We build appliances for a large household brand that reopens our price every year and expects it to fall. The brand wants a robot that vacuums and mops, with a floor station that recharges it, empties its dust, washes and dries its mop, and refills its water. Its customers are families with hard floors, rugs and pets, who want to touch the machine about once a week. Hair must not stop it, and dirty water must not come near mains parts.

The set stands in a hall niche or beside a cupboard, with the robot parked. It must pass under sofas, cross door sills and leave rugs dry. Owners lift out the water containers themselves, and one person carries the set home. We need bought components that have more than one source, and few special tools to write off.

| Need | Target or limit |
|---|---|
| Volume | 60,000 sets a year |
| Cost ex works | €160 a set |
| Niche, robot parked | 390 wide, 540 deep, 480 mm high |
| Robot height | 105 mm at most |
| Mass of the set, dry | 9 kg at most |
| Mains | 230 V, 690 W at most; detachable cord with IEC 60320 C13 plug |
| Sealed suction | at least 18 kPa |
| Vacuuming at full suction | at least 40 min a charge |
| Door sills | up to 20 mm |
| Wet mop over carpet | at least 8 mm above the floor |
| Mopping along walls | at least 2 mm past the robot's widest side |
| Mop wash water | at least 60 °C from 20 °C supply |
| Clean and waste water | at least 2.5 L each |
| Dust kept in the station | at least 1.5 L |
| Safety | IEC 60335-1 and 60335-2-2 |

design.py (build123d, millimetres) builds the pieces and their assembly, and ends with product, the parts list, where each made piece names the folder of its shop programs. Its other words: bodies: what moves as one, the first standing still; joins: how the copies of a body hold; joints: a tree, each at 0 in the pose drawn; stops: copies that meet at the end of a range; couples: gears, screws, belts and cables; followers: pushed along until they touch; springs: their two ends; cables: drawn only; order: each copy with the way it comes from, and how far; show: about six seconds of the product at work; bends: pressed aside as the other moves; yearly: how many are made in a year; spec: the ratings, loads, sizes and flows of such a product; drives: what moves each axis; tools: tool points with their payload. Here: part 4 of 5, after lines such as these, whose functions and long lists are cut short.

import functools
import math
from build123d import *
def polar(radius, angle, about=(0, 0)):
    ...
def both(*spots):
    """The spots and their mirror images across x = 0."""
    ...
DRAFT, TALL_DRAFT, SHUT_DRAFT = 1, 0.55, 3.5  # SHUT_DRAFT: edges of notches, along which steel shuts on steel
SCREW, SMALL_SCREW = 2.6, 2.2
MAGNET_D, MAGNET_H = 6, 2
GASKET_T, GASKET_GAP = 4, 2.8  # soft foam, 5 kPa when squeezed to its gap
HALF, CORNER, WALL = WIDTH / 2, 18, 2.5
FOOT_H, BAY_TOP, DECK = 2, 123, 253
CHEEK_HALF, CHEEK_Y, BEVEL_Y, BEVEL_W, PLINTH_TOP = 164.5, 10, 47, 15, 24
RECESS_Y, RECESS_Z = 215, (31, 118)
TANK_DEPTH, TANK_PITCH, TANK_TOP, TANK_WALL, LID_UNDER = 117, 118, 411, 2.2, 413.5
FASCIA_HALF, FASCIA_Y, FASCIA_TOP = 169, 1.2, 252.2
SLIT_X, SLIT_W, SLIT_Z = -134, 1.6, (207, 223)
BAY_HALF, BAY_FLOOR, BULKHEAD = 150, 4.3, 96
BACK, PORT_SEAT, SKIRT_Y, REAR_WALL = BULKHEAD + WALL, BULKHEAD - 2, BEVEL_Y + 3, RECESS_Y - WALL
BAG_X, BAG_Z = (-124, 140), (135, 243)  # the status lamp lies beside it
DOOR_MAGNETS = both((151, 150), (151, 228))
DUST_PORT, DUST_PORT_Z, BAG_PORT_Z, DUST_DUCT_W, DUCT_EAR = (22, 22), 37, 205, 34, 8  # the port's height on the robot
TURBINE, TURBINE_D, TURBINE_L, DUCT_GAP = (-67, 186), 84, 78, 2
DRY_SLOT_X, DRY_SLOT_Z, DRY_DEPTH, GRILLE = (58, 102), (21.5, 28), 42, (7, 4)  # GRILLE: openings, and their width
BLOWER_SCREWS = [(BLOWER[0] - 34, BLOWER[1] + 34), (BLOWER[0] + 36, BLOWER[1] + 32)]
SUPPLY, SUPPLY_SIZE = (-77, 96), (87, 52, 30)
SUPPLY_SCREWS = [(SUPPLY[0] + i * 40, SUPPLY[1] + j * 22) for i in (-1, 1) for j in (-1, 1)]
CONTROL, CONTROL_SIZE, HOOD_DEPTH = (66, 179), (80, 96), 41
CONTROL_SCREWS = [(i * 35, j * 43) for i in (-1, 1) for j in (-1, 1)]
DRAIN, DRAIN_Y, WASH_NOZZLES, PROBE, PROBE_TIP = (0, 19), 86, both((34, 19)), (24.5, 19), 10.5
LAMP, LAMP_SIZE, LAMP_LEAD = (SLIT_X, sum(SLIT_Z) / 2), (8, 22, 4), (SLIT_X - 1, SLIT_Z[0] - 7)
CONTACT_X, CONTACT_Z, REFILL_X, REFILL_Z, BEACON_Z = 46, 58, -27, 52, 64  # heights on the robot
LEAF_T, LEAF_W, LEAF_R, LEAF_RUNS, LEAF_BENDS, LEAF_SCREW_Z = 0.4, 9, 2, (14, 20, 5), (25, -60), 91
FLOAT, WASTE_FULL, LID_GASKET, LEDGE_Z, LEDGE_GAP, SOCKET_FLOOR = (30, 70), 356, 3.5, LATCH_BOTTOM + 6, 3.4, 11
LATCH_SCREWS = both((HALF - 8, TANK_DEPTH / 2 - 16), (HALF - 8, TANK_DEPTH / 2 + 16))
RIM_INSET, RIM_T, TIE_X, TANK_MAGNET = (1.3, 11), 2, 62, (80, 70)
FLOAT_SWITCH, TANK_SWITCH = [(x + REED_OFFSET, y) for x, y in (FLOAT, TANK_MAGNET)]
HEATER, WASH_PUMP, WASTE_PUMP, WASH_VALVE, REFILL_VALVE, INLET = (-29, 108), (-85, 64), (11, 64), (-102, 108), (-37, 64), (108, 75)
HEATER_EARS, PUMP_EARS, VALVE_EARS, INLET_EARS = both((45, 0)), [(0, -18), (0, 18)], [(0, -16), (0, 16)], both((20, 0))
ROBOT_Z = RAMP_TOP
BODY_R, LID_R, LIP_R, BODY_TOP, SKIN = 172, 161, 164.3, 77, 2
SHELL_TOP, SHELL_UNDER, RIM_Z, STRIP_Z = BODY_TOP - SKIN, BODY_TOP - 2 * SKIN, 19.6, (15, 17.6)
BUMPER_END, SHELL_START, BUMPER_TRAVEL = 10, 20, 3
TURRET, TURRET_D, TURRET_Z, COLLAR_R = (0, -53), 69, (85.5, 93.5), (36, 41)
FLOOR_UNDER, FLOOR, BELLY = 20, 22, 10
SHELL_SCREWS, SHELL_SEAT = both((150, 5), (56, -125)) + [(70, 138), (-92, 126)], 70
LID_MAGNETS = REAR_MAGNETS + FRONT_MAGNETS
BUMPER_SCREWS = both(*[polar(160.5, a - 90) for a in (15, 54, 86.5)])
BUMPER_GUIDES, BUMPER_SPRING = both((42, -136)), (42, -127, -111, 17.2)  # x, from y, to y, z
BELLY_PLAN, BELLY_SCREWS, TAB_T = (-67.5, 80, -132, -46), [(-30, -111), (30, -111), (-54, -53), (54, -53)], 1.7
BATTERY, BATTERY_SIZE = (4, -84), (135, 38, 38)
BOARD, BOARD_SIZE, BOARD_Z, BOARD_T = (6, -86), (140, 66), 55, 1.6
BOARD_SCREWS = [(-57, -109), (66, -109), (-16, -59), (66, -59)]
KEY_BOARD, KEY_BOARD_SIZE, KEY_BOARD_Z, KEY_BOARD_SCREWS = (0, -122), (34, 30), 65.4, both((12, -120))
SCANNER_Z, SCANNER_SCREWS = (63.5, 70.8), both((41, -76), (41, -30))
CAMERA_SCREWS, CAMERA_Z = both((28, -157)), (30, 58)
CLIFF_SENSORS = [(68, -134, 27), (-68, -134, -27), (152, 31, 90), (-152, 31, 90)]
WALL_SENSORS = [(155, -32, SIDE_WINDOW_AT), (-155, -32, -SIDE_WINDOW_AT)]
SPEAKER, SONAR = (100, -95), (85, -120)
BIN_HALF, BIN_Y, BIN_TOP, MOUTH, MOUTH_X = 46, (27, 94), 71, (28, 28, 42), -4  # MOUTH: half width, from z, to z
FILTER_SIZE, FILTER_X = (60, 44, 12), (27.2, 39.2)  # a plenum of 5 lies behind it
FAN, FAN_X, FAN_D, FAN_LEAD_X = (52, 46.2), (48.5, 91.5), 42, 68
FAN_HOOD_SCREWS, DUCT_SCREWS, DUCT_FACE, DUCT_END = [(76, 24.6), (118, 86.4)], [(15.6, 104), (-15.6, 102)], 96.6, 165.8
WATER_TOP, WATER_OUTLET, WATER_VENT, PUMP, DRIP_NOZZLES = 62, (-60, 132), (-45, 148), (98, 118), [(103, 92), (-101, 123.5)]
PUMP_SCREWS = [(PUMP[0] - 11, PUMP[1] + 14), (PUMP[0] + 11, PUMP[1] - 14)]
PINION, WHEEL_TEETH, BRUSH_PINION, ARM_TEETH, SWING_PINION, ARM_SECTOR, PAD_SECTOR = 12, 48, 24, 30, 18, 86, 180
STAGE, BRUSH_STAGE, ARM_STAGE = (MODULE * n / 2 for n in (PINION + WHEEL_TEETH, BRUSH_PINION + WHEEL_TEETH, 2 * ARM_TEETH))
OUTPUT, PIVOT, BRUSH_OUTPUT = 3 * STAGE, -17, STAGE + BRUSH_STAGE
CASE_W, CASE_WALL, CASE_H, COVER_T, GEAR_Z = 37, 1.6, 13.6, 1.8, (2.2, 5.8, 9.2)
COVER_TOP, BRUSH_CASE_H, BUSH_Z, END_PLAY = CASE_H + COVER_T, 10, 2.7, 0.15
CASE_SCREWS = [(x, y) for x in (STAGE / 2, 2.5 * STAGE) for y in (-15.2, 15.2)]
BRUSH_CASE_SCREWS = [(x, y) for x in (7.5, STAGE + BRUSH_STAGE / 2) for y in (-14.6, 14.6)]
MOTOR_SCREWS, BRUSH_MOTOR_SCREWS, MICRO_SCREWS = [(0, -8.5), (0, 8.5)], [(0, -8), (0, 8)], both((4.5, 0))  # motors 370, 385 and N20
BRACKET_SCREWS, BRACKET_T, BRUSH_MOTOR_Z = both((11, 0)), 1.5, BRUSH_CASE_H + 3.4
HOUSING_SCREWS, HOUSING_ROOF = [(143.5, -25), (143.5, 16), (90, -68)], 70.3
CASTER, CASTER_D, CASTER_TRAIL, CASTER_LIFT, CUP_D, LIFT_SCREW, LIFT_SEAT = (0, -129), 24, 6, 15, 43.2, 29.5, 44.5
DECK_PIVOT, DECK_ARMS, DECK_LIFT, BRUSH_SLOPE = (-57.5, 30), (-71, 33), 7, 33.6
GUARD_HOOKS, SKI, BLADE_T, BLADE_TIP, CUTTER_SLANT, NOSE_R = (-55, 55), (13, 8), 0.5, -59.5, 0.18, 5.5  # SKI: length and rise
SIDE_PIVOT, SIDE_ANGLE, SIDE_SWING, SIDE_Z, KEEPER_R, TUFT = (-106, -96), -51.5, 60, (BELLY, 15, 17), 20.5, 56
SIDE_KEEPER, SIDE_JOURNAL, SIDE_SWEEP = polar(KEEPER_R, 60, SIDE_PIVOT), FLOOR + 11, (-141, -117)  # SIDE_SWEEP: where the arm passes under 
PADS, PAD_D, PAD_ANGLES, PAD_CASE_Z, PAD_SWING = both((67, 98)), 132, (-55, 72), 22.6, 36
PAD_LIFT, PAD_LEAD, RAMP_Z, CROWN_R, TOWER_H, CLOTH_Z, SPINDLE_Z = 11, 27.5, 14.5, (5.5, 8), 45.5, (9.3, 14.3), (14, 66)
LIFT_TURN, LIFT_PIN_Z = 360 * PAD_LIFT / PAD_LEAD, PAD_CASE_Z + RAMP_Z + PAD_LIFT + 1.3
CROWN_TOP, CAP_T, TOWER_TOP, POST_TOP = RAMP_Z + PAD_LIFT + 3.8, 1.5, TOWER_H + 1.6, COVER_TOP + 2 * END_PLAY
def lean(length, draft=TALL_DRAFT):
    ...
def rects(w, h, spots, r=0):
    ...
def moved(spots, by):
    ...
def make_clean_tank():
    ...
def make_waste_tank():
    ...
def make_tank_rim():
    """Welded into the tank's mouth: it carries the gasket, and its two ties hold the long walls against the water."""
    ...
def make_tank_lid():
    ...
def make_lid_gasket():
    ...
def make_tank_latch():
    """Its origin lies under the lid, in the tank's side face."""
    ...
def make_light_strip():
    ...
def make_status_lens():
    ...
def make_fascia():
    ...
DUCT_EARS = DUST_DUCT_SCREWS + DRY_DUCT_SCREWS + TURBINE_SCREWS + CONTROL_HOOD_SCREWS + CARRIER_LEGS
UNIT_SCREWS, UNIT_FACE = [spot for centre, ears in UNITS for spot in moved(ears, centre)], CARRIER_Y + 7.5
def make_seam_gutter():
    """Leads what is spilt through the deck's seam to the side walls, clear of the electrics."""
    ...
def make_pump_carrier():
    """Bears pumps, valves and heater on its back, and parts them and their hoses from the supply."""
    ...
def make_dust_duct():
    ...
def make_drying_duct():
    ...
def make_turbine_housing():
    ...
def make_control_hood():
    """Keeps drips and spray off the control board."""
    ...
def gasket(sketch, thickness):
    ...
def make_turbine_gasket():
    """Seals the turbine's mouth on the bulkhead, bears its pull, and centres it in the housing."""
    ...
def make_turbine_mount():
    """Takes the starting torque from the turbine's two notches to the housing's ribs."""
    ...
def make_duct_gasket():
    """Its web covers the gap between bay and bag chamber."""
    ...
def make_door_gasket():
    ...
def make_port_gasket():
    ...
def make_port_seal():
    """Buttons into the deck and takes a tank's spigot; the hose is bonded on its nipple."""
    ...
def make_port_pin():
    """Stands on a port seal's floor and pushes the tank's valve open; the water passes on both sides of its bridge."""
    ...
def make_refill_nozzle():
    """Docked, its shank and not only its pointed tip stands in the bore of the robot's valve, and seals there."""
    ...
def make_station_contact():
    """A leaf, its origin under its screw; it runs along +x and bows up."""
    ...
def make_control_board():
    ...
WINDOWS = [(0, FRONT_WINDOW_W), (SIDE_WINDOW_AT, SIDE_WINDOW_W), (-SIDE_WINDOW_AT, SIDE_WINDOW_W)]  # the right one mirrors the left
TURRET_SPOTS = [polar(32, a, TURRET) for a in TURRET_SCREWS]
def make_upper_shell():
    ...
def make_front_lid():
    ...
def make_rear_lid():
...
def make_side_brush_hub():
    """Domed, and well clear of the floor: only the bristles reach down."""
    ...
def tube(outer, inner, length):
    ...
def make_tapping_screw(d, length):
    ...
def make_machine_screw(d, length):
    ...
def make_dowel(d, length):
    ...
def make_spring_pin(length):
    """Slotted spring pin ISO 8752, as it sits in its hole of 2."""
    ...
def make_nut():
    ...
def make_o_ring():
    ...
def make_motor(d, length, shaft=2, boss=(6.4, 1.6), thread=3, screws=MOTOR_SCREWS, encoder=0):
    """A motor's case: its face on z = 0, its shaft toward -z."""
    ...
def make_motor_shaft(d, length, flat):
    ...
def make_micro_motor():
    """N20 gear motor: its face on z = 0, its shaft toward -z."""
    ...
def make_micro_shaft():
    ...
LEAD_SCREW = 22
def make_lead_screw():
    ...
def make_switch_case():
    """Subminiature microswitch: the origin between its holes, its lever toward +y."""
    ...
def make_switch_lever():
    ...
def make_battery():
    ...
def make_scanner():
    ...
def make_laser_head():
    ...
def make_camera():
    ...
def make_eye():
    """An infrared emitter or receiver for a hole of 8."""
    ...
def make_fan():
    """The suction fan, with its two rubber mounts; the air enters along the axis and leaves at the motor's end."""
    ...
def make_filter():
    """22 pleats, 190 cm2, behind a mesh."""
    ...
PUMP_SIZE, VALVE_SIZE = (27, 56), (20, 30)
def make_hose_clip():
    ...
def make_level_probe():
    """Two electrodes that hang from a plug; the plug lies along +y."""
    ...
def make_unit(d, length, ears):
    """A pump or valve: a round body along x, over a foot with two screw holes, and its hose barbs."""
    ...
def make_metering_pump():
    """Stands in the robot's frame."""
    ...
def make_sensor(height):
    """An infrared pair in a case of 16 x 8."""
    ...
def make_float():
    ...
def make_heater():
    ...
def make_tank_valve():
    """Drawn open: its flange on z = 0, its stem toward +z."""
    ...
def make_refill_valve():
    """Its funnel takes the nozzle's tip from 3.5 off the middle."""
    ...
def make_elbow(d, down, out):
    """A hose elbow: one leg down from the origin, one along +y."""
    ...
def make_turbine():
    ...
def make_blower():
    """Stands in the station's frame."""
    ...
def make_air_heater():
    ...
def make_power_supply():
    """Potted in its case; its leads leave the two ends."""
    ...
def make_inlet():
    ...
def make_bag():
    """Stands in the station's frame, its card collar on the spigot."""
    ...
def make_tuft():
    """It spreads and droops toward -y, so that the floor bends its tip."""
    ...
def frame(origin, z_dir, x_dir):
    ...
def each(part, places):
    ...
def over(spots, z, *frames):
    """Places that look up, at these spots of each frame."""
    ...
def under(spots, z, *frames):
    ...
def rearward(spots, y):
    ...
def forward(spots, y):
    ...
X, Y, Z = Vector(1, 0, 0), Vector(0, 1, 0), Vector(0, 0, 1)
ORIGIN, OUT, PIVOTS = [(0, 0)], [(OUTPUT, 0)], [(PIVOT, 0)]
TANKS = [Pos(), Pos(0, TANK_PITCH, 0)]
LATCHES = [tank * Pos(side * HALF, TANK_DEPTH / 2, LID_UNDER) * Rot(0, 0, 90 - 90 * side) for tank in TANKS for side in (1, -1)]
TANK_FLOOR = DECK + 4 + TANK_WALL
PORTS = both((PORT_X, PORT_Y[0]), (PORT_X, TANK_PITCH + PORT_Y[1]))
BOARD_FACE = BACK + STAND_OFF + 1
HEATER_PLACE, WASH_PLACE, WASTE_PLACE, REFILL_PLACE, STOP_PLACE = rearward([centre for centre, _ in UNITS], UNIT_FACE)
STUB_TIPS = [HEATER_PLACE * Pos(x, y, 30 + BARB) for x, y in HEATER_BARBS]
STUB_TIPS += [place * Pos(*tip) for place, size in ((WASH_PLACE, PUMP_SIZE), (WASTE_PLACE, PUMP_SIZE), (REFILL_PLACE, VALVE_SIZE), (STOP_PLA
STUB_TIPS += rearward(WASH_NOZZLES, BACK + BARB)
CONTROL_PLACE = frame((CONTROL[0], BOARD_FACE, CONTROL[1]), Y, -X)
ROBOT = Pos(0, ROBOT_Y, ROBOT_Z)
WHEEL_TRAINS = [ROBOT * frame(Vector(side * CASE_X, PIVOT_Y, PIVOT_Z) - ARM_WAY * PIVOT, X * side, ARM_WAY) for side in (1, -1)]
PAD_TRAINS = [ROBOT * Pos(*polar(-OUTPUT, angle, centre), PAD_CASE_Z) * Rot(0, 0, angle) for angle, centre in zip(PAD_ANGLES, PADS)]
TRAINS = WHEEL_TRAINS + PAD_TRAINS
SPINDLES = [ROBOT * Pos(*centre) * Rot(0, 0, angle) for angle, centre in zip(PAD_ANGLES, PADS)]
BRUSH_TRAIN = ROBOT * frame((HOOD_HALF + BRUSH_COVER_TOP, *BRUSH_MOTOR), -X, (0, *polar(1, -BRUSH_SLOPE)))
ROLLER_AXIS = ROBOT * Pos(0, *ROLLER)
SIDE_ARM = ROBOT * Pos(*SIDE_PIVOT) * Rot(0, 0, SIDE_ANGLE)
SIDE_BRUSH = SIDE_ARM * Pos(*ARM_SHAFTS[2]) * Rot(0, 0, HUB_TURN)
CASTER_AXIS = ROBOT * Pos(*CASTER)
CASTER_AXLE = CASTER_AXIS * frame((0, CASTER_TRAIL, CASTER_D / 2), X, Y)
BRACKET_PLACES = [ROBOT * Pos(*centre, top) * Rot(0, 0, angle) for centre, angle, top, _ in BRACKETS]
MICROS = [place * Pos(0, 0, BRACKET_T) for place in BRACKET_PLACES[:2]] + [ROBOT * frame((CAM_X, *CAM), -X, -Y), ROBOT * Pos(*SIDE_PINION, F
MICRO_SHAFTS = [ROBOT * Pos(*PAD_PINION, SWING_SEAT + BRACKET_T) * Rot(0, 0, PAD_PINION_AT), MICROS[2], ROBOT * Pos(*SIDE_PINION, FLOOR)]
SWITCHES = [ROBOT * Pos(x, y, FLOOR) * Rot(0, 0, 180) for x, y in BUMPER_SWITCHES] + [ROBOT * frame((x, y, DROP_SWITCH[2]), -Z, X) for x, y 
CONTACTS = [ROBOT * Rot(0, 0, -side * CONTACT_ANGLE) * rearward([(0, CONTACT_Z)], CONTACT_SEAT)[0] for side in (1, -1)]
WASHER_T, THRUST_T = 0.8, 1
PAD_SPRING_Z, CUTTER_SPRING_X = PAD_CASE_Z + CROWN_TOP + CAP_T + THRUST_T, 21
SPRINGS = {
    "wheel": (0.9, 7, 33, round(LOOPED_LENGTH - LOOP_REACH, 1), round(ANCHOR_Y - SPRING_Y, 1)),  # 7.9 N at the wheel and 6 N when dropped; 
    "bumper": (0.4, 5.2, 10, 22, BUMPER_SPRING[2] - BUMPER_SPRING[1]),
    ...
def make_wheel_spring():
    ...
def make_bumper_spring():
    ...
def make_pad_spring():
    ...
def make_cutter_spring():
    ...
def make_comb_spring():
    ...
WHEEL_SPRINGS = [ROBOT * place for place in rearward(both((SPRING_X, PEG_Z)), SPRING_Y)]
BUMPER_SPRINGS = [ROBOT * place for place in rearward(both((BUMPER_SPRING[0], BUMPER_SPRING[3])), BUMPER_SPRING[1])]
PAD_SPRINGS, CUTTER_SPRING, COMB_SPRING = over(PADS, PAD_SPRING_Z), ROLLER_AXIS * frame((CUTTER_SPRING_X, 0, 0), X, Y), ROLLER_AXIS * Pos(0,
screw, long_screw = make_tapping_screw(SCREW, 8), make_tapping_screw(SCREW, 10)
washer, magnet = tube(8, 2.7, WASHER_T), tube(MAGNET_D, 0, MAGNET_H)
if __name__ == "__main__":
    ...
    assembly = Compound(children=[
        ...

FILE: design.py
        Pos(PROBE[0], DRAIN_Y, PROBE[1]) * make_level_probe(),  # Level probe-1
        Pos() * make_fascia(),  # Fascia-1
        Pos(SLIT_X, FASCIA_Y + 0.3, 0) * make_status_lens(),  # Status lens-1
        *each(gasket(rects(*LAMP_SIZE[:2], ORIGIN, 1), LAMP_SIZE[2]), forward([LAMP], CHEEK_Y)),  # Status lamp
        *each(magnet, rearward(DOOR_MAGNETS, CHEEK_Y) + forward(DOOR_MAGNETS, CHEEK_Y)),  # Door magnet
        *each(make_door_gasket(), forward([(0, sum(BAG_Z) / 2)], CHEEK_Y)),  # Door gasket
        Pos() * make_bag(),  # Dust bag-1
        Pos() * make_dust_duct(),  # Dust duct-1
        *each(make_duct_gasket(), forward(ORIGIN, BACK + 3)),  # Duct gasket
        Pos() * make_drying_duct(),  # Drying duct-1
        Pos() * make_turbine_housing(),  # Turbine housing-1
        Pos() * make_control_hood(),  # Control hood-1
        Pos() * make_pump_carrier(),  # Pump carrier-1
        Pos() * make_seam_gutter(),  # Seam gutter-1
        *each(screw, rearward(DUCT_EARS, BACK + DUCT_EAR + 2)),  # Duct screw
        *each(make_turbine_gasket(), rearward([TURBINE], BACK)),  # Turbine gasket
        *each(make_turbine_mount(), forward([TURBINE], BACK + TURBINE_L + 2 * GASKET_GAP)),  # Turbine mount
        *each(make_turbine(), rearward([TURBINE], BACK + GASKET_GAP)),  # Emptying turbine
        Pos(79, BACK + DRY_DEPTH / 2 - 1, 27) * make_air_heater(),  # Air heater-1
        Pos() * make_blower(),  # Drying blower-1
        *each(make_power_supply(), rearward([SUPPLY], BOARD_FACE)),  # Power supply
        CONTROL_PLACE * make_control_board(),  # Control board-1
        *each(screw, rearward(BLOWER_SCREWS, BOARD_FACE + 2) + rearward(SUPPLY_SCREWS + moved(CONTROL_SCREWS, CONTROL), BOARD_FACE + BOARD_T)),  # Bulkhead screw
        HEATER_PLACE * make_heater(),  # Water heater-1
        *each(make_unit(*PUMP_SIZE, PUMP_EARS), [WASH_PLACE, WASTE_PLACE]),  # Station pump
        *each(make_unit(*VALVE_SIZE, VALVE_EARS), [REFILL_PLACE, STOP_PLACE]),  # Solenoid valve
        *each(screw, rearward(UNIT_SCREWS, UNIT_FACE + 2)),  # Unit screw
        *each(make_hose_clip(), [tip * Pos(0, 0, -7.1) * Rot(0, 0, 90) for tip in STUB_TIPS]),  # Hose clip
        *each(make_inlet(), rearward([INLET], RECESS_Y)),  # Mains inlet
        *each(long_screw, rearward(moved(INLET_EARS, INLET), RECESS_Y + 3)),  # Inlet screw
        *each(make_station_contact(), [frame((x, BULKHEAD, z), -Y, -Z) for x, z in both((CONTACT_X, LEAF_SCREW_Z))]),  # Station contact
        *each(screw, forward(both((CONTACT_X, LEAF_SCREW_Z)), BULKHEAD - LEAF_T)),  # Contact screw
        *each(make_refill_nozzle(), forward([(REFILL_X, REFILL_Z + ROBOT_Z)], BULKHEAD)),  # Refill nozzle
        *each(make_eye(), forward([(-REFILL_X, BEACON_Z + ROBOT_Z)], BACK - 2)),  # Docking beacon
        *each(make_port_gasket(), forward([(0, DUST_PORT_Z + ROBOT_Z)], PORT_SEAT) + [ROBOT * place for place in forward([(0, DUST_PORT_Z)], DUCT_FACE) + rearward([(0, DUST_PORT_Z)], DUCT_END)]),  # Port gasket
        *each(make_port_seal(), over(PORTS, DECK, Pos())),  # Port seal
        *each(make_port_pin(), over(PORTS[:3], DECK - SOCKET_FLOOR, Pos())),  # Port pin
        *each(gasket(rects(14, 6, ORIGIN), 4), under([FLOAT_SWITCH], DECK - WALL - 0.6, *TANKS) + under([TANK_SWITCH], DECK - WALL - 0.6, TANKS[0])),  # Level switch
        TANKS[0] * make_clean_tank(),  # Clean tank-1
        TANKS[1] * make_waste_tank(),  # Waste tank-1
        *each(make_tank_rim(), TANKS),  # Tank rim
        *each(make_tank_valve(), under(PORTS[:3], TANK_FLOOR, Pos())),  # Check valve
        *each(magnet, under([TANK_MAGNET], TANK_FLOOR - TANK_WALL, TANKS[0])),  # Tank magnet
        *each(make_float(), over([FLOAT], TANK_FLOOR, *TANKS)),  # Float
        *each(washer, over([FLOAT], DECK + 26, *TANKS)),  # Float washer
        *each(screw, over([FLOAT], DECK + 26 + WASHER_T, *TANKS)),  # Float screw
        *each(make_tank_lid(), TANKS),  # Tank lid
        *each(make_lid_gasket(), over(ORIGIN, LID_UNDER - LID_GASKET, *TANKS)),  # Lid gasket
        *each(make_tank_latch(), LATCHES),  # Tank latch
        *each(screw, under(LATCH_SCREWS, LID_UNDER - 2, *TANKS)),  # Latch screw
        Pos(0, 0.4, TANK_TOP) * make_light_strip(),  # Light strip-1
        # robot, body
        ROBOT * make_chassis(),  # Chassis-1
        ROBOT * make_bottom_cover(),  # Bottom cover-1
        *each(screw, under(BELLY_SCREWS, BELLY + 2.5)),  # Cover screw
        ROBOT * Pos(*BATTERY, BELLY + SKIN) * make_battery(),  # Battery-1
        ROBOT * Pos(*BOARD, BOARD_Z) * make_main_board(),  # Main board-1
        *each(screw, over(BOARD_SCREWS, BOARD_Z + BOARD_T)),  # Board screw
        ROBOT * make_upper_shell(),  # Upper shell-1
        *each(screw, over(SHELL_SCREWS, SHELL_SEAT + 1.8)),  # Shell screw
        ROBOT * make_front_lid(),  # Front lid-1
        ROBOT * make_rear_lid(),  # Rear lid-1
        *each(magnet, under(LID_MAGNETS, SHELL_TOP - MAGNET_H) + over(LID_MAGNETS, SHELL_TOP - MAGNET_H)),  # Lid magnet
        ROBOT * make_key_pad(),  # Key pad-1
        ROBOT * Pos(*KEY_BOARD, KEY_BOARD_Z) * make_key_board(),  # Key board-1
        *each(screw, under(KEY_BOARD_SCREWS, KEY_BOARD_Z)),  # Key board screw
        ROBOT * make_turret_cap(),  # Turret cap-1
        *each(make_tapping_screw(SMALL_SCREW, 8), under(TURRET_SPOTS, SHELL_UNDER)),  # Turret screw
        ROBOT * make_scanner(),  # Scanner base-1
        *each(screw, under(SCANNER_SCREWS, SCANNER_Z[0])),  # Scanner screw
        ROBOT * Pos(*TURRET) * make_laser_head(),  # Laser head-1
        ROBOT * Pos(*TURRET) * make_turret_ring(),  # Turret ring-1
        *each(make_robot_contact(), CONTACTS),  # Robot contact
        ROBOT * rearward([(-REFILL_X, BEACON_Z)], 168.3)[0] * make_eye(),  # Docking receiver-1
        ROBOT * make_camera(),  # Camera-1
        ROBOT * make_metering_pump(),  # Metering pump-1
        *each(screw, over(CAMERA_SCREWS + PUMP_SCREWS, CAMERA_Z[0] + 2)),  # Module screw
        *each(make_sensor(8), [ROBOT * Pos(x, y, FLOOR) * Rot(0, 0, a) for x, y, a in CLIFF_SENSORS]),  # Cliff sensor
        *each(make_sensor(28), [ROBOT * Pos(x, y, FLOOR) * Rot(0, 0, a) for x, y, a in WALL_SENSORS]),  # Wall sensor
        ROBOT * Pos(*SPEAKER, FLOOR) * tube(23, 0, 5),  # Speaker-1
        ROBOT * Pos(*SONAR, FLOOR) * tube(12, 0, 9),  # Carpet sensor-1
        *each(make_switch_case(), SWITCHES[:2]),  # Bumper switch
        *each(make_switch_lever(), SWITCHES[:2]),  # Bumper lever
        *each(make_switch_case(), SWITCHES[2:]),  # Drop switch
        *each(make_switch_lever(), SWITCHES[2:]),  # Drop lever
        # robot, bumper
        ROBOT * make_bumper(),  # Bumper-1
        ROBOT * make_bumper_strip(),  # Bumper strip-1
        *each(screw, under(BUMPER_SCREWS, STRIP_Z[1])),  # Bumper screw
        ROBOT * make_front_window(),  # Front window-1
        *each(make_side_window(), [ROBOT * Rot(0, 0, angle) for angle, _ in WINDOWS[1:]]),  # Side window
        *each(make_bumper_spring(), BUMPER_SPRINGS),  # Bumper spring
        *each(washer, under(BUMPER_GUIDES, STRIP_Z[1] - 0.2)),  # Guide washer
        *each(screw, under(BUMPER_GUIDES, STRIP_Z[1] - 0.2 - WASHER_T)),  # Guide screw
        # robot, air and water
        ROBOT * make_bin(),  # Bin-1
        ROBOT * make_bin_lid(),  # Bin lid-1
        ROBOT * frame((FILTER_X[0], sum(BIN_Y) / 2, FLOOR + 1.6 + FILTER_SIZE[1] / 2), X, Y) * make_filter(),  # Filter-1
        ROBOT * frame((MOUTH_X, BIN_Y[0] + 1.6 + lean(BIN_TOP - sum(MOUTH[1:]) / 2), sum(MOUTH[1:]) / 2), (0, *polar(1, TALL_DRAFT)), -X) * make_inlet_flap(),  # Inlet flap-1
        ROBOT * rearward([(0, DUST_PORT_Z)], BIN_Y[1] - 0.36)[0] * make_emptying_flap(),  # Emptying flap-1
        ROBOT * frame((FAN_X[0], *FAN), X, Y) * make_fan(),  # Suction fan-1
        ROBOT * frame((FAN_X[0], *FAN), -X, Y) * make_fan_gasket(),  # Fan gasket-1
        ROBOT * make_fan_hood(),  # Fan hood-1
        ROBOT * make_emptying_duct(),  # Emptying duct-1
        *each(screw, under(FAN_HOOD_SCREWS + DUCT_SCREWS, FLOOR_UNDER)),  # Floor screw
        ROBOT * make_water_tank(),  # Water tank-1
        ROBOT * make_water_tank_lid(),  # Water tank lid-1
        ROBOT * Pos(*WATER_OUTLET, WATER_TOP + 4) * Rot(0, 0, -90) * make_elbow(3, 41, 8),  # Dip tube-1
        ROBOT * Pos(*WATER_VENT, WATER_TOP + 1.8) * tube(10, 0, 0.3),  # Vent membrane-1
        ROBOT * rearward([(REFILL_X, REFILL_Z)], 156.3)[0] * make_refill_valve(),  # Refill valve-1
        # gear trains: left wheel, right wheel, left pad, right pad, then the main brush
        *each(make_gear_case(), TRAINS),  # Gear case
        *each(tube(8, 5, 3), over(OUT, BUSH_Z, *TRAINS)),  # Case bush
        *each(make_dowel(2, 14), over(IDLERS, 0.7, *TRAINS)),  # Gear pin
        *each(make_compound_gear(), over(IDLERS[:1], GEAR_Z[0], *TRAINS)),  # Compound gear
        *each(make_second_gear(), over(IDLERS[1:], GEAR_Z[1], *TRAINS)),  # Second gear
        *each(make_tapping_screw(SMALL_SCREW, 8), over(CASE_SCREWS, COVER_TOP, *TRAINS)),  # Case screw
        *each(make_motor(24.4, 30.8, encoder=16), over(ORIGIN, COVER_TOP, *WHEEL_TRAINS)),  # Wheel motor
        *each(make_motor_shaft(2, 13.2, 1.7), over(ORIGIN, COVER_TOP, *WHEEL_TRAINS)),  # Wheel motor shaft
        *each(make_motor(24.4, 30.8), over(ORIGIN, COVER_TOP, *PAD_TRAINS)),  # Pad motor
        *each(make_motor_shaft(2, 13.2, 1.7), over(ORIGIN, COVER_TOP, *PAD_TRAINS)),  # Pad motor shaft
        *each(make_machine_screw(3, 5), under(MOTOR_SCREWS, CASE_H, *TRAINS)),  # Motor screw
        *each(make_motor_pinion(), over(ORIGIN, GEAR_Z[0] - END_PLAY, *TRAINS)),  # Motor pinion
        # wheels
        ROBOT * make_left_wheel_housing(),  # Left wheel housing-1
        ROBOT * make_right_wheel_housing(),  # Right wheel housing-1
        *each(screw, over(both(*HOUSING_SCREWS), FLOOR + 2)),  # Housing screw
        *each(make_dowel(6, 45), over(PIVOTS, -2.7, *WHEEL_TRAINS)),  # Arm pin
        *each(make_wheel_spring(), WHEEL_SPRINGS),  # Wheel spring
        WHEEL_TRAINS[0] * make_left_wheel_cover(),  # Left wheel cover-1
        WHEEL_TRAINS[1] * make_right_wheel_cover(),  # Right wheel cover-1
        *each(tube(12, 8, 8), over(OUT, CASE_H, *WHEEL_TRAINS)),  # Wheel bush
        *each(make_wheel_gear(), over(OUT, 0, *WHEEL_TRAINS)),  # Wheel gear
        *each(make_wheel_hub(), over(OUT, 0, *WHEEL_TRAINS)),  # Wheel hub
        *each(make_tyre(), over(OUT, 0, *WHEEL_TRAINS)),  # Tyre
        *each(long_screw, over(OUT, 32, *WHEEL_TRAINS)),  # Hub screw
        # pads
        PAD_TRAINS[0] * make_pad_cover(),  # Pad cover-1
        PAD_TRAINS[1] * make_swing_cover(),  # Swing cover-1
        *each(washer, over(PIVOTS, POST_TOP, *PAD_TRAINS)),  # Post washer
        *each(screw, over(PIVOTS, POST_TOP + WASHER_T, *PAD_TRAINS)),  # Post screw
        *each(make_o_ring(), over(OUT, 1.75, *PAD_TRAINS)),  # Drag ring
        *each(make_left_pad_gear(), over(OUT, 0, PAD_TRAINS[0])),  # Left pad gear
        *each(make_right_pad_gear(), over(OUT, 0, PAD_TRAINS[1])),  # Right pad gear
        *each(make_left_ramp_cap(), over(OUT, 0, PAD_TRAINS[0])),  # Left ramp cap
        *each(make_right_ramp_cap(), over(OUT, 0, PAD_TRAINS[1])),  # Right ramp cap
        *each(make_pad_spindle(), SPINDLES),  # Pad spindle
        *each(make_spring_pin(14), [place * frame((-7, 0, LIFT_PIN_Z), X, Y) for place in SPINDLES]),  # Lift pin
        *each(make_spring_pin(10), [place * frame((-5, 0, DRIVE_PIN_Z), X, Y) for place in SPINDLES]),  # Drive pin
        *each(tube(10, 5.3, THRUST_T), under(PADS, PAD_SPRING_Z)),  # Thrust washer
        *each(make_pad_spring(), PAD_SPRINGS),  # Pad spring
        *each(make_pad_carrier(), SPINDLES),  # Pad carrier
        *each(magnet, under(PADS, SPINDLE_Z[0])),  # Pad magnet
        *each(make_pad_cloth(), over(PADS, CLOTH_Z[0])),  # Pad cloth
        # micro motors: caster lift, pad swing, brush lift, side brush swing
        MICROS[0] * make_micro_motor(),  # Lift motor-1
        *each(make_micro_motor(), MICROS[1:]),  # Micro motor
        MICROS[0] * make_lead_screw(),  # Lead screw-1
        *each(make_micro_shaft(), MICRO_SHAFTS),  # Micro shaft
        *each(make_motor_bracket(), BRACKET_PLACES[::2]),  # Motor bracket
        BRACKET_PLACES[1] * make_swing_bracket(),  # Swing bracket-1
        *each(screw, [spot for place, (*_, holes) in zip(BRACKET_PLACES, BRACKETS) for spot in over(holes, BRACKET_T, place)]),  # Bracket screw
        *each(make_machine_screw(1.6, 3), under(MICRO_SCREWS, -BRACKET_T, *MICROS[:2])),  # Micro screw
        *each(make_machine_screw(1.6, 4), under(MICRO_SCREWS, -SKIN - 0.5, MICROS[3])),  # Long micro screw
        *each(make_swing_pinion(), over(ORIGIN, -7.9, MICRO_SHAFTS[0]) + over(ORIGIN, -9.2, MICRO_SHAFTS[2])),  # Swing pinion
        MICROS[2] * Pos(0, 0, -8.5) * make_lift_cam(),  # Lift cam-1
        # caster
        CASTER_AXIS * make_caster_cup(),  # Caster cup-1
        CASTER_AXIS * Pos(LIFT_SCREW, 0, NUT_Z) * make_nut(),  # Lift nut-1
        CASTER_AXIS * make_caster_fork(),  # Caster fork-1
        CASTER_AXIS * Pos(0, 0, EAR_Z + 5.2) * washer,  # Stem washer-1
        CASTER_AXIS * Pos(0, 0, EAR_Z + 5.2 + WASHER_T) * screw,  # Stem screw-1
        CASTER_AXLE * make_caster_wheel(),  # Caster wheel-1
        CASTER_AXLE * Pos(0, 0, -10) * make_dowel(2, 20),  # Caster axle-1
        # main brush
        ROBOT * make_brush_deck(),  # Brush deck-1
        *each(washer, over(DECK_KEEPERS, DECK_PIVOT[1] + 2.1)),  # Deck washer
        *each(screw, over(DECK_KEEPERS, DECK_PIVOT[1] + 2.1 + WASHER_T)),  # Deck screw
        ROBOT * rearward([(MOUTH_X, sum(MOUTH[1:]) / 2)], THROAT_Y)[0] * make_throat_gasket(),  # Throat gasket-1
        ROBOT * make_brush_guard(),  # Brush guard-1
        BRUSH_TRAIN * make_brush_case(),  # Brush case-1
        BRUSH_TRAIN * make_brush_cover(),  # Brush cover-1
        *each(make_tapping_screw(SMALL_SCREW, 16), under(BRUSH_CASE_SCREWS, 0, BRUSH_TRAIN)),  # Brush case screw
        BRUSH_TRAIN * Pos(0, 0, BRUSH_MOTOR_Z) * make_motor(27.7, 37.8, 2.3, (10, 2), 2.5, BRUSH_MOTOR_SCREWS),  # Brush motor-1
        BRUSH_TRAIN * Pos(0, 0, BRUSH_MOTOR_Z) * make_motor_shaft(2.3, 12, 2),  # Brush motor shaft-1
        *each(make_machine_screw(2.5, 6), under(BRUSH_MOTOR_SCREWS, BRUSH_CASE_H, BRUSH_TRAIN)),  # Brush motor screw
        BRUSH_TRAIN * Pos(0, 0, GEAR_Z[0] - END_PLAY) * make_brush_pinion(),  # Brush pinion-1
        BRUSH_TRAIN * Pos(STAGE, 0, 0.8) * make_dowel(2, 10),  # Idler pin-1
        BRUSH_TRAIN * Pos(STAGE, 0, GEAR_Z[0]) * make_brush_idler(),  # Brush idler-1

        BRUSH_TRAIN * Pos(BRUSH_OUTPUT, 0, 0) * make_roller_gear(),  # Roller gear-1
        *each(make_roller_shell(), [ROLLER_AXIS, ROLLER_AXIS * Rot(180, 0, 0)]),  # Roller shell
        ROLLER_AXIS * frame((13, 0, 0), X, Y) * make_left_roller_sleeve(),  # Left roller sleeve-1
        ROLLER_AXIS * frame((-13, 0, 0), -X, Y) * make_right_roller_sleeve(),  # Right roller sleeve-1
        ROLLER_AXIS * Pos(0, 0, -BLADE_T) * make_fixed_comb(),  # Fixed comb-1
        ROLLER_AXIS * make_moving_blade(),  # Moving blade-1
        CUTTER_SPRING * make_cutter_spring(),  # Cutter spring-1
        COMB_SPRING * make_comb_spring(),  # Comb spring-1
        ROBOT * make_roller_cap(),  # Roller cap-1
        ROLLER_AXIS * SWASH_PLACE * tube(8.6, SWASH[0], SWASH[2]),  # Swash inner ring-1
        ROLLER_AXIS * SWASH_PLACE * tube(SWASH[1], 8.66, SWASH[2]),  # Swash outer ring-1
        # side brush
        SIDE_ARM * make_side_arm(),  # Side arm-1
        SIDE_ARM * make_side_arm_cover(),  # Side arm cover-1
        *each(make_tapping_screw(SMALL_SCREW, 6), under(ARM_SCREWS, SIDE_Z[0], SIDE_ARM)),  # Arm screw
        *each(washer, under([SIDE_KEEPER], SIDE_Z[1] - 0.2)),  # Keeper washer
        *each(screw, under([SIDE_KEEPER], SIDE_Z[1] - 0.2 - WASHER_T)),  # Keeper screw
        SIDE_ARM * Pos(0, 0, SIDE_MOTOR_Z) * make_motor(25, 40, 4, (7, 2.5)),  # Side motor-1
        SIDE_ARM * Pos(0, 0, SIDE_MOTOR_Z) * make_motor_shaft(4, 12, 3.5),  # Side motor shaft-1
        *each(make_machine_screw(3, 5), under(MOTOR_SCREWS, SIDE_MOTOR_Z - 2, SIDE_ARM)),  # Side motor screw
        *each(make_arm_gear(), [SIDE_ARM, SIDE_ARM * Pos(ARM_STAGE, 0) * Rot(0, 0, 180 / ARM_TEETH)]),  # Arm gear
        SIDE_ARM * Pos(*ARM_SHAFTS[2]) * make_side_brush_gear(),  # Side brush gear-1
        SIDE_BRUSH * make_side_brush_hub(),  # Side brush hub-1
        *each(make_tuft(), [SIDE_BRUSH * Rot(0, 0, turn) * frame((TUFT_SOCKET[0], 0, TUFT_Z), X, Y) for turn in (0, 90)]),  # Bristle tuft
        *each(make_tapping_screw(SMALL_SCREW, 6), under(ORIGIN, HUB_WEB[0], SIDE_BRUSH)),  # Side brush screw
    ])


# ---------------------------------------------------------------- the product


def copies(piece, *numbers):
    """The names of these copies; a pair of numbers stands for the run between them."""
    return [f"{piece}-{k}" for n in numbers for k in (range(n[0], n[1] + 1) if isinstance(n, tuple) else [n])]


def one(*pieces):
    return [f"{piece}-1" for piece in pieces]


def nth(n, *pieces):
    return [f"{piece}-{n}" for piece in pieces]


def spot(place, x=0, y=0, z=0):
    return [round(v, 3) for v in (place * Pos(x, y, z)).position]


def made(material, finish, *names, **words):
    return {name: {"folder": name.lower().replace(" ", "_"), "material": material, "finish": finish, **words} for name in names}


def bought(what, *names, **words):
    return {name: {"bought": what, **words} for name in names}


def tapped(d, pitch, spots, depth):
    return [{"male": False, "d": d, "pitch": pitch, "from": [x, y, 0], "to": [x, y, depth]} for x, y in spots]


def motor(what, case, shaft, grams, threads):
    return {**bought(what, case, grams=grams, material="steel", finish="zinc steel", threads=threads), **bought(what, shaft, material="steel")}


BLACK, CHARCOAL, SILVER, TEAL, WHITE = "#141415 plastic", "#2e2e30 plastic", "#a9a9ab paint", "#2cc4c4 plastic", "#e8e6df plastic"
PLASTIC = {"material": "ABS", "finish": BLACK}
MICRO_MOTOR, LIFT_UNIT = "micro metal gear motor N20, 12 V 1 W, 60 rpm", "micro metal gear motor N20, 12 V 1 W, 1000 rpm, with M4 lead screw"
PIECES = {
    **made("ABS V0", BLACK, "Tower frame", "Tower sleeve", "Tower rear", "Control hood"),
    **made("ABS", SILVER, "Clean tank", "Fascia", "Front lid", "Rear lid"),
    **made("ABS", "#929294 paint", "Tank lid", inside=BLACK),
    **made("ABS", CHARCOAL, "Tank latch", "Ramp", "Upper shell", "Turret cap", "Bottom cover"),
    **made("ABS", BLACK, "Waste tank", "Tank rim", "Left wheel housing", "Right wheel housing", "Wheel hub", "Brush deck", "Roller shell", "Emptying duct", "Water tank", "Water tank lid", "Pad carrier"),
    **made("ABS", "clear", "Bin", "Bin lid"),
    **made("PC-ABS", CHARCOAL, "Bumper", "Bumper strip", "Chassis"),
    **made("PC", "#08080a plastic", "Front window", "Side window"),
    **made("PC", TEAL, "Turret ring"),
    **made("acrylic", TEAL, "Light strip"),
    **made("acrylic", "#5c6668 plastic", "Status lens"),  # smoked
    **made("PVC", BLACK, "Seam gutter"),
    **made("PP", CHARCOAL, "Wash basin", "Wash tray", "Strainer", "Dust duct", "Fan hood", "Port pin"),
    **made("PA6-GF30 V0", BLACK, "Drying duct", "Turbine housing", "Pump carrier"),
    **made("PA6-GF30", BLACK, "Gear case", "Left wheel cover", "Right wheel cover", "Pad cover", "Swing cover", "Brush case", "Brush cover", "Side arm", "Side arm cover", "Caster fork"),
    **made("PA6", WHITE, "Motor pinion", "Brush pinion", "Caster wheel", "Roller gear", "Side brush gear"),
    **made("PA6-GF30", WHITE, "Wheel gear", "Left pad gear", "Right pad gear"),
    **made("sintered steel", "steel", "Second gear"),
    **made("acetal (POM)", WHITE, "Compound gear", "Brush idler", "Swing pinion", "Arm gear", "Lift cam", "Roller cap", "Caster cup", "Left ramp cap", "Right ramp cap"),
    **made("acetal (POM)", CHARCOAL, "Brush guard"),
    **made("PA6", BLACK, "Side brush hub"),
    **made("TPU", "black rubber", "Tyre"),
    **made("TPU", "#17191a plastic", "Key pad"),
    **made("rubber EPDM", "black rubber", "Emptying flap", "Inlet flap", "Turbine gasket", "Turbine mount"),
    **made("rubber EPDM", "black rubber", "Throat gasket", flexible=True),
    **made("TPU", "#3a9fa0 plastic", "Left roller sleeve", "Right roller sleeve"),
    **made("silicone", "black rubber", "Port seal", "Refill nozzle"),
    **made("foam", "black rubber", "Lid gasket", "Door gasket", "Port gasket", "Duct gasket", "Fan gasket"),
    **made("felt", "#c9cdd2 felt", "Pad cloth"),  # microfibre on a loop backing
    **made("phosphor bronze", "nickel", "Station contact", flexible=True),
    **made("brass C260", "nickel", "Robot contact"),
    **made("galvanised steel DX51D", "zinc steel", "Motor bracket", "Swing bracket"),
    **made("stainless steel 420", "stainless steel", "Fixed comb", "Moving blade"),
    **made("stainless steel 430", "stainless steel", "Pad spindle"),
    **made("stainless steel 304", "stainless steel", "Bumper spring", "Pad spring", "Cutter spring", "Comb spring"),
    **made("spring steel", "blackened steel", "Wheel spring"),
    **made("FR4", "green", "Main board", "Key board", "Control board"),
    **bought("TAPPING 2.6x8", "Duct screw", "Bulkhead screw", "Unit screw", "Contact screw", "Cover screw", "Board screw", "Shell screw", "Scanner screw", "Module screw", "Bumper screw", "Guide screw", "Floor screw", "Housing screw", "Post screw", "Stem screw", "Deck screw", "Keeper screw", "Key board screw", "Bracket screw"),
    **bought("TAPPING 2.6x8", "Float screw", "Latch screw", material="stainless steel 304"),
    **bought("TAPPING 2.6x10", "Tower screw", "Inlet screw", "Hub screw"),
    **bought("TAPPING 2.2x6", "Arm screw", "Side brush screw"),
    **bought("TAPPING 2.2x8", "Turret screw", "Case screw"),
    **bought("TAPPING 2.2x16", "Brush case screw"),
    # the screws into motors come with a patch of thread lock
    **bought("ISO7045 M1.6x3", "Micro screw"),
    **bought("ISO7045 M1.6x4", "Long micro screw"),
    **bought("ISO7045 M2.5x6", "Brush motor screw"),
    **bought("ISO7045 M3x5", "Motor screw", "Side motor screw"),
    **bought("large washer DIN 9021 2.7 x 8 x 0.8", "Float washer", "Guide washer", "Post washer", "Stem washer", "Deck washer", "Keeper washer", material="stainless steel 304"),
    **bought("ISO7089 M5", "Thrust washer"),
    **bought("ISO4032 M4", "Lift nut"),
    **bought("ISO2338 2x10", "Idler pin"),
    **bought("ISO2338 2x14", "Gear pin"),
    **bought("slotted spring pin ISO 8752 2 x 14, heavy duty", "Lift pin", material="spring steel", flexible=True),
    **bought("slotted spring pin ISO 8752 2 x 10, heavy duty, stainless", "Drive pin", material="stainless spring steel 301", flexible=True),
    **bought("grooved pin 2 x 20, ISO 8741", "Caster axle", material="stainless steel 303"),
    **bought("grooved pin 6 x 45, ISO 8741", "Arm pin", material="steel", finish="zinc steel"),
    **bought("stainless miniature ball bearing SMR126 ZZ, 6 x 12 x 4", "Swash inner ring", "Swash outer ring", material="stainless steel 420"),
    **bought("ORING 5x1.5", "Drag ring"),
    **bought("MAGNET 6x2", "Door magnet", "Lid magnet", "Pad magnet", "Tank magnet"),
    **bought("FOOT 12x2", "Foot"),
    **bought("sintered bronze bush 5 x 8 x 3", "Case bush", material="sintered bronze", finish="bronze"),
    **bought("sintered bronze bush 8 x 12 x 8", "Wheel bush", material="sintered bronze", finish="bronze"),
    **motor("brushed motor 370, 14.4 V 5 W, 5400 rpm, flatted shaft, with magnetic encoder", "Wheel motor", "Wheel motor shaft", 58, tapped(3, 0.5, MOTOR_SCREWS, 4)),
    **motor("brushed motor 370, 14.4 V 7 W, 10900 rpm, flatted shaft", "Pad motor", "Pad motor shaft", 52, tapped(3, 0.5, MOTOR_SCREWS, 4)),
    **motor("brushed motor 385, 14.4 V 14 W, 9500 rpm, flatted shaft", "Brush motor", "Brush motor shaft", 75, tapped(2.5, 0.45, BRUSH_MOTOR_SCREWS, 4)),
    **motor("spur gear motor 25 mm, 14.4 V 2 W, 200 rpm", "Side motor", "Side motor shaft", 60, tapped(3, 0.5, MOTOR_SCREWS, 4)),
    **bought(MICRO_MOTOR, "Micro motor", grams=9, material="steel", finish="zinc steel", threads=tapped(1.6, 0.35, MICRO_SCREWS, 2.2)),
    **bought(MICRO_MOTOR, "Micro shaft", grams=1, material="steel"),
    **bought(LIFT_UNIT, "Lift motor", grams=9, material="steel", finish="zinc steel", threads=tapped(1.6, 0.35, MICRO_SCREWS, 2.2)),
    **bought(LIFT_UNIT, "Lead screw", grams=2, material="steel", threads=[{"male": True, "d": 4, "pitch": 0.7, "from": [0, 0, -1.5], "to": [0, 0, -LEAD_SCREW]}]),
    **bought("laser scanner 5 V 1.5 W, with belt motor", "Scanner base", grams=95, **PLASTIC),
    **bought("laser scanner 5 V 1.5 W, with belt motor", "Laser head", grams=40, **PLASTIC),
    **bought("subminiature microswitch with lever, 13 x 6, 3 A", "Bumper switch", "Drop switch", grams=0.6, **PLASTIC),
    **bought("subminiature microswitch with lever, 13 x 6, 3 A", "Bumper lever", "Drop lever", material="stainless spring steel 301", flexible=True),
    **bought("lithium-ion pack 14.4 V 5200 mAh, 4S2P 18650, with protection board, fuse, thermistor and keyed socket", "Battery", grams=400, material="PVC", finish="#2b5fb0 plastic"),
    **bought("brushless suction fan 14.4 V 60 W, 20 kPa, with driver and rubber mounts", "Suction fan", grams=115, **PLASTIC),
    **bought("camera and obstacle module 5 V 1 W", "Camera", grams=20, **PLASTIC),
    **bought("infrared cliff sensor 3.3 V", "Cliff sensor", grams=2, **PLASTIC),
    **bought("infrared wall sensor 3.3 V", "Wall sensor", grams=4, **PLASTIC),
    **bought("ultrasonic carpet sensor 3.3 V", "Carpet sensor", grams=3, **PLASTIC),
    **bought("speaker 23 mm, 8 ohm 1 W", "Speaker", grams=5, **PLASTIC),
    **bought("infrared emitter and receiver 3.3 V", "Docking receiver", grams=1, **PLASTIC),
    **bought("infrared beacon and receiver 5 V", "Docking beacon", grams=1, **PLASTIC),
    **bought("peristaltic metering pump 5 V 1 W, two outlets", "Metering pump", grams=24, material="PP", finish=WHITE),
    **bought("pleated HEPA filter 60 x 44 x 12, with mesh screen and foam gasket", "Filter", grams=11, material="PP", finish=WHITE),
    **bought("hose elbow 3 mm with dip tube", "Dip tube", material="PP", finish=WHITE),
    **bought("ePTFE vent 10 mm on a self-adhesive PET ring", "Vent membrane", material="PET", finish=WHITE),
    **bought("silicone hose elbow 7 mm", "Drain elbow", material="silicone", finish="black rubber"),
    **bought("duckbill check valve 8 mm", "Refill valve", material="silicone", finish="black rubber"),
    **bought("push-to-open tank valve 6.5 mm, with barb and O-ring", "Check valve", material="PP", finish=WHITE),
    **bought("ring float with magnet 22 x 10", "Float", grams=2, material="PP", finish=WHITE),
    **bought("reed switch in case 14 x 6", "Level switch", grams=1, **PLASTIC),
    **bought("water level probe with two stainless electrodes", "Level probe", grams=2, material="ABS", finish=BLACK),
    **bought("LED indicator module 5 V 0.1 W, teal", "Status lamp", grams=1, **PLASTIC),
    **bought("spring band hose clip 6 mm", "Hose clip", material="stainless spring steel 301", flexible=True),
    **bought("nylon bristle tuft 56 mm", "Bristle tuft", material="PA6", finish=BLACK, flexible=True),
    **bought("non-woven dust bag 2.5 L with collar", "Dust bag", grams=25, material="felt", finish=WHITE),
    **bought("vacuum motor 230 V 600 W with thermal cut-out", "Emptying turbine", grams=620, material="steel", finish="zinc steel"),
    **bought("flow heater 230 V 600 W with thermistor, thermostat and thermal fuse", "Water heater", grams=130, material="aluminium 6061-T6"),
    **bought("PTC air heater 20 V 30 W with thermostat and thermal fuse", "Air heater", grams=40, material="aluminium 6061-T6"),
    **bought("blower fan 75 x 30, 20 V 3 W", "Drying blower", grams=80, **PLASTIC),
    **bought("diaphragm pump 20 V 5 W, 400 mL/min", "Station pump", grams=70, material="PP", finish=WHITE),
    **bought("solenoid valve 20 V 2 W, normally shut", "Solenoid valve", grams=35, material="PP", finish=BLACK),
    **bought("potted power supply 230 V to 20 V 90 W, class II, fused, with leads", "Power supply", grams=190, material="PC V0", finish=BLACK),
    **bought("mains inlet IEC 60320 C14, 250 V 10 A, with fuse T5 A", "Mains inlet", grams=16, **PLASTIC),
}

TRAVEL, SIDES = 330, ("left", "right")
AWAY = {"after": {"travel": TRAVEL}}
BODIES = {
    "station": one("Tower frame"),
    "clean tank": one("Clean tank", "Tank rim", "Tank magnet", "Light strip", "Float", "Float washer", "Float screw", "Tank lid", "Lid gasket") + copies("Check valve", 1, 2) + copies("Tank latch", 1, 2) + copies("Latch screw", (1, 4)),
    "waste tank": ["Waste tank-1", "Check valve-3"] + nth(2, "Tank rim", "Float", "Float washer", "Float screw", "Tank lid", "Lid gasket") + copies("Tank latch", 3, 4) + copies("Latch screw", (5, 8)),
    "robot": [
        *one("Chassis", "Bottom cover", "Battery", "Main board", "Upper shell", "Front lid", "Rear lid", "Key pad", "Key board", "Turret cap", "Scanner base", "Docking receiver", "Camera", "Metering pump", "Speaker", "Carpet sensor"),
        *one("Bin", "Bin lid", "Filter", "Inlet flap", "Emptying flap", "Suction fan", "Fan gasket", "Fan hood", "Emptying duct", "Water tank", "Water tank lid", "Dip tube", "Vent membrane", "Refill valve"),
        *one("Left wheel housing", "Right wheel housing", "Lift motor", "Keeper washer", "Keeper screw", "Pad cover", "Pad motor", "Drag ring"), *copies("Port gasket", 2, 3),
        *[name for piece in ("Bumper switch", "Bumper lever", "Drop switch", "Drop lever", "Key board screw", "Robot contact", "Wall sensor", "Bumper spring", "Guide washer", "Guide screw", "Arm pin", "Wheel spring", "Post washer", "Post screw", "Long micro screw", "Deck washer", "Deck screw") for name in copies(piece, 1, 2)],
        *[name for piece in ("Cover screw", "Board screw", "Scanner screw", "Module screw", "Cliff sensor", "Floor screw", "Micro screw") for name in copies(piece, (1, 4))],
        *copies("Shell screw", (1, 6)), *copies("Lid magnet", (1, 16)), *copies("Turret screw", (1, 3)), *copies("Housing screw", (1, 6)),
        *copies("Micro motor", (1, 3)), *copies("Motor bracket", 1, 2), "Swing bracket-1", *copies("Bracket screw", (1, 6)), "Pad spring-1",
    ],
    "bumper": one("Bumper", "Bumper strip", "Front window") + copies("Side window", 1, 2) + copies("Bumper screw", (1, 6)),
    "laser head": one("Laser head", "Turret ring"),
    "left arm": one("Left wheel cover", "Wheel motor", "Wheel bush"),
    "right arm": one("Right wheel cover") + nth(2, "Wheel motor", "Wheel bush"),
    "pad arm": one("Swing cover") + nth(2, "Pad motor", "Drag ring", "Pad spring"),
    "pad swing pinion": one("Micro shaft", "Swing pinion"),
    "lift cam": ["Micro shaft-2", "Lift cam-1"],
    "side swing pinion": ["Micro shaft-3", "Swing pinion-2"],
    "lift screw": one("Lead screw"),
    "caster cup": one("Caster cup", "Lift nut"),
    "caster fork": one("Caster fork", "Caster axle", "Stem washer", "Stem screw"),
    "caster wheel": one("Caster wheel"),
    "brush deck": one("Brush deck", "Throat gasket", "Brush guard", "Brush case", "Brush cover", "Brush motor", "Idler pin", "Roller cap", "Swash inner ring") + copies("Brush case screw", (1, 4)) + copies("Brush motor screw", 1, 2),
    "brush rotor": one("Brush motor shaft", "Brush pinion"),
    "brush idler": one("Brush idler"),
    "roller": one("Roller gear", "Left roller sleeve", "Right roller sleeve", "Fixed comb", "Cutter spring", "Comb spring") + copies("Roller shell", 1, 2),
    "swash ring": one("Swash outer ring"),
    "blade": one("Moving blade"),
    "side arm": one("Side arm", "Side arm cover", "Side motor") + copies("Arm screw", (1, 4)) + copies("Side motor screw", 1, 2),
    "side rotor": one("Side motor shaft", "Arm gear"),
    "side idler": ["Arm gear-2"],
    "side brush": one("Side brush gear", "Side brush hub", "Side brush screw") + copies("Bristle tuft", 1, 2),
}


def joint(name, kind, on, moves, at, axis, span=None, **words):
    return {"name": name, "type": kind, "on": on, "moves": moves, "at": at, "axis": list(axis), **({"range": list(span)} if span else {}), **words}


def hinge(body, on, at, axis):
    """An endless hinge with the name of the body that it carries."""
    return joint(body, "hinge", on, body, at, axis)


def mesh(follows, drive, ratio, follower, driver):
    return {"follows": follows, "drive": drive, "ratio": ratio, "between": [follower, driver]}


def stop(name, at, *between):
    return {"joint": name, "at": at, "between": list(between)}


def drive(name, case, shaft, rated, peak, speed):
    return {"joint": name, "by": [case, shaft], "rated": rated, "peak": peak, "speed": speed}


def spring(copy, place, length, start, end):
    return {"copy": copy, "from": [start, spot(place)], "to": [end, spot(place, z=length)]}


JOINTS = [
    joint("travel", "slide", "station", "robot", spot(ROBOT), -Y, (0, TRAVEL), comes_out=True, lifts_off=True),  # the robot drives on its wheels, over the chocks and anywhere
    *[joint(body, "slide", "station", body, spot(tank, 0, TANK_DEPTH / 2, DECK), Z, (0, 60), loose=True) for body, tank in zip(("clean tank", "waste tank"), TANKS)],
    joint("bumper", "slide", "robot", "bumper", spot(ROBOT, 0, BUMPER_GUIDES[0][1], RIM_Z), Y, (0, BUMPER_TRAVEL)),
    hinge("laser head", "robot", spot(ROBOT, *TURRET, SCANNER_Z[1]), Z),
    joint("pad swing", "hinge", "robot", "pad arm", spot(PAD_TRAINS[1], PIVOT, 0, CASE_H / 2), Z, (0, PAD_SWING), **AWAY),
    hinge("pad swing pinion", "robot", spot(MICRO_SHAFTS[0]), Z),
    joint("caster lift", "slide", "robot", "caster cup", spot(CASTER_AXIS, z=FLOOR), -Z, (0, CASTER_LIFT), lifted=True, **AWAY),
    hinge("lift screw", "robot", spot(MICROS[0]), Z),
    joint("caster swivel", "hinge", "caster cup", "caster fork", spot(CASTER_AXIS, z=EAR_Z), Z),
    hinge("caster wheel", "caster fork", spot(CASTER_AXLE), X),
    joint("brush lift", "hinge", "robot", "lift cam", spot(MICROS[2]), X, (0, 180)),
    joint("brush deck", "hinge", "robot", "brush deck", spot(ROBOT, 0, *DECK_PIVOT), X, (0, DECK_LIFT)),
    joint("main brush", "hinge", "brush deck", "roller", spot(ROLLER_AXIS), X),
    hinge("brush idler", "brush deck", spot(BRUSH_TRAIN, STAGE, 0, GEAR_Z[1]), X),
    hinge("brush rotor", "brush deck", spot(BRUSH_TRAIN, z=BRUSH_COVER_TOP), X),
    hinge("swash ring", "brush deck", spot(ROLLER_AXIS * SWASH_PLACE), [round(v, 5) for v in SWASH_PLACE.z_axis.direction]),
    joint("hair cutter", "slide", "roller", "blade", spot(ROLLER_AXIS), X, (-1, 1)),
    joint("side brush swing", "hinge", "robot", "side arm", spot(SIDE_ARM, z=FLOOR), -Z, (0, SIDE_SWING), **AWAY),
    hinge("side swing pinion", "robot", spot(MICRO_SHAFTS[2]), -Z),
    hinge("side brush", "side arm", spot(SIDE_BRUSH, z=SIDE_Z[1]), Z),
    hinge("side idler", "side arm", spot(SIDE_ARM, ARM_STAGE, 0, SIDE_Z[1]), Z),
    hinge("side rotor", "side arm", spot(SIDE_ARM, z=SIDE_MOTOR_Z), Z),
]
COUPLES = [
    mesh("pad swing pinion", "pad swing", -PAD_SECTOR / SWING_PINION, "Swing pinion-1", "Swing cover-1"),
    mesh("side swing pinion", "side brush swing", -ARM_SECTOR / SWING_PINION, "Swing pinion-2", "Side arm cover-1"),
    mesh("lift screw", "caster lift", 360 / 0.7, "Lead screw-1", "Lift nut-1"),
    mesh("brush idler", "main brush", -WHEEL_TEETH / BRUSH_PINION, "Brush idler-1", "Roller gear-1"),
    mesh("brush rotor", "brush idler", -WHEEL_TEETH / PINION, "Brush pinion-1", "Brush idler-1"),
    mesh("side idler", "side brush", -1, "Arm gear-2", "Side brush gear-1"),
    mesh("side rotor", "side idler", -1, "Arm gear-1", "Arm gear-2"),
]
STOPS = [stop("bumper", at, "Bumper strip-1", "Chassis-1") for at in (0, BUMPER_TRAVEL)]
STOPS += [stop("brush lift", at, "Lift cam-1", "Chassis-1") for at in (0, 180)] + [stop("pad swing", at, "Gear case-4", "Chassis-1") for at in (0, PAD_SWING)]
DRIVES = [
    drive("laser head", "Scanner base-1", "Laser head-1", 0.003, 0.01, 2160),
    drive("pad swing", "Micro motor-1", "Micro shaft-1", 0.3, 0.9, 36),
    drive("brush lift", "Micro motor-2", "Micro shaft-2", 0.04, 0.12, 360),
    drive("side brush swing", "Micro motor-3", "Micro shaft-3", 0.15, 0.45, 75),
    drive("caster lift", "Lift motor-1", "Lead screw-1", 20, 40, 11),
    drive("main brush", "Brush motor-1", "Brush motor shaft-1", 0.07, 0.15, 7100),
    drive("side brush", "Side motor-1", "Side motor shaft-1", 0.04, 0.15, 1200),
]
COILS = [
    *[spring(f"Bumper spring-{n}", place, SPRINGS["bumper"][4], "bumper", "robot") for n, place in enumerate(BUMPER_SPRINGS, 1)],
    spring("Cutter spring-1", CUTTER_SPRING, SPRINGS["cutter"][4], "blade", "roller"),
    spring("Comb spring-1", COMB_SPRING, SPRINGS["comb"][4], "roller", "roller"),
]
JOINS = [
    ["Ramp-1", "Tower frame-1", "rests"], *[["Wash basin-1", name, "rests"] for name in one("Tower frame", "Ramp")], *[[name, "Wash basin-1", "rests"] for name in one("Wash tray", "Strainer")],
    *[[f"Foot-{n}", "Tower frame-1" if n < 3 else "Tower rear-1", "glue"] for n in range(1, 5)],
    *[[name, "Tower frame-1", "press"] for name in one("Drain elbow", "Refill nozzle", "Dust bag")],
    *[[name, "Tower frame-1", "glue"] for name in one("Door gasket", "Port gasket", "Duct gasket", "Docking beacon", "Level probe", "Status lamp") + copies("Door magnet", (1, 4))],
    *[join for n in range(1, 5) for join in ([f"Door magnet-{n + 4}", "Fascia-1", "glue"], [f"Door magnet-{n + 4}", f"Door magnet-{n}", "magnet"])],
    *[[name, "Emptying turbine-1", "press"] for name in one("Turbine gasket", "Turbine mount")], ["Status lens-1", "Fascia-1", "glue"], ["Seam gutter-1", "Tower sleeve-1", "glue"],
    *[[f"Hose clip-{n}", name, "clamp"] for n, name in enumerate(3 * ["Water heater-1"] + [unit for unit in copies("Station pump", 1, 2) + copies("Solenoid valve", 1, 2) + ["Tower frame-1"] for _ in range(2)], 1)],
    *[[f"Port seal-{n}", "Tower sleeve-1" if n < 3 else "Tower rear-1", "press"] for n in range(1, 5)], *[[*nth(n, "Port pin", "Port seal"), "press"] for n in (1, 2, 3)],
    *[[f"Level switch-{n}", "Tower rear-1" if n == 2 else "Tower sleeve-1", "glue"] for n in (1, 2, 3)],
    *[[f"Check valve-{n}", "Clean tank-1" if n < 3 else "Waste tank-1", "press"] for n in (1, 2, 3)],
    ["Tank rim-1", "Clean tank-1", "weld"], ["Tank rim-2", "Waste tank-1", "weld"], ["Tank magnet-1", "Clean tank-1", "glue"],
    *[[f"Lid gasket-{n}", f"Tank lid-{n}", "glue"] for n in (1, 2)], ["Light strip-1", "Tank lid-1", "glue"],
    *[[f"Tank latch-{n}", "Clean tank-1" if n < 3 else "Waste tank-1", "snap"] for n in range(1, 5)],
    ["Docking receiver-1", "Upper shell-1", "glue"], ["Turret ring-1", "Laser head-1", "glue"],
    *[[name, "Upper shell-1", "glue"] for name in ["Key pad-1"] + copies("Robot contact", 1, 2) + copies("Lid magnet", (1, 8))],
    *[join for n in range(1, 9) for join in ([f"Lid magnet-{n + 8}", "Rear lid-1" if n < 5 else "Front lid-1", "glue"], [f"Lid magnet-{n + 8}", f"Lid magnet-{n}", "magnet"])],
    *[[name, "Chassis-1", "glue"] for name in one("Speaker", "Carpet sensor") + copies("Bumper switch", 1, 2) + copies("Cliff sensor", (1, 4)) + copies("Wall sensor", 1, 2)],
    ["Drop switch-1", "Left wheel housing-1", "glue"], ["Drop switch-2", "Right wheel housing-1", "glue"],
    *[[name, "Bumper-1", "glue"] for name in ["Front window-1"] + copies("Side window", 1, 2)],
    ["Bin-1", "Chassis-1", "rests"], ["Bin lid-1", "Bin-1", "snap"], *[[name, "Bin-1", "glue"] for name in one("Inlet flap", "Emptying flap")],
    ["Fan gasket-1", "Suction fan-1", "glue"], *[[f"Port gasket-{n}", "Emptying duct-1", "glue"] for n in (2, 3)],
    ["Water tank lid-1", "Water tank-1", "weld"], ["Dip tube-1", "Water tank lid-1", "press"], ["Vent membrane-1", "Water tank lid-1", "glue"], ["Refill valve-1", "Water tank-1", "press"],
    ["Swing pinion-1", "Micro shaft-1", "press"], ["Lift cam-1", "Micro shaft-2", "press"], ["Swing pinion-2", "Micro shaft-3", "press"],
    ["Lift nut-1", "Caster cup-1", "press"], ["Caster axle-1", "Caster fork-1", "press"],
    ["Throat gasket-1", "Brush deck-1", "glue"], ["Brush guard-1", "Brush deck-1", "snap"], ["Brush pinion-1", "Brush motor shaft-1", "press"],
    ["Swash inner ring-1", "Roller cap-1", "press"], ["Roller shell-1", "Roller shell-2", "weld"], ["Left roller sleeve-1", "Roller shell-1", "glue"], ["Right roller sleeve-1", "Roller shell-1", "glue"],
    ["Arm gear-1", "Side motor shaft-1", "press"], *[[f"Bristle tuft-{n}", "Side brush hub-1", "glue"] for n in (1, 2)],
]


def gear_train(n, name, carrier, output, shaft, axis):
    """The n-th case of three stages, which is part of the body carrier and turns the joint name."""
    place, ratio = TRAINS[n - 1], -WHEEL_TEETH / PINION
    BODIES[carrier] += nth(n, "Gear case", "Case bush") + copies("Gear pin", 2 * n - 1, 2 * n) + copies("Motor screw", 2 * n - 1, 2 * n) + copies("Case screw", (4 * n - 3, 4 * n))
    JOINS.extend([[*nth(n, "Case bush", "Gear case"), "press"], [f"Motor pinion-{n}", shaft, "press"]])
    JOINTS.append(hinge(name, carrier, spot(place, OUTPUT, 0, CASE_H), axis))
    stages = [(f"{name} second gear", [f"Second gear-{n}"]), (f"{name} first gear", [f"Compound gear-{n}"]), (f"{name} rotor", [f"Motor pinion-{n}", shaft])]
    for k, (body, members) in enumerate(stages):
        BODIES[body] = members
        JOINTS.append(hinge(body, carrier, spot(place, (2 - k) * STAGE, 0, CASE_H / 2), axis))
        COUPLES.append(mesh(body, name, ratio, members[0], output))
        name, output = body, members[0]
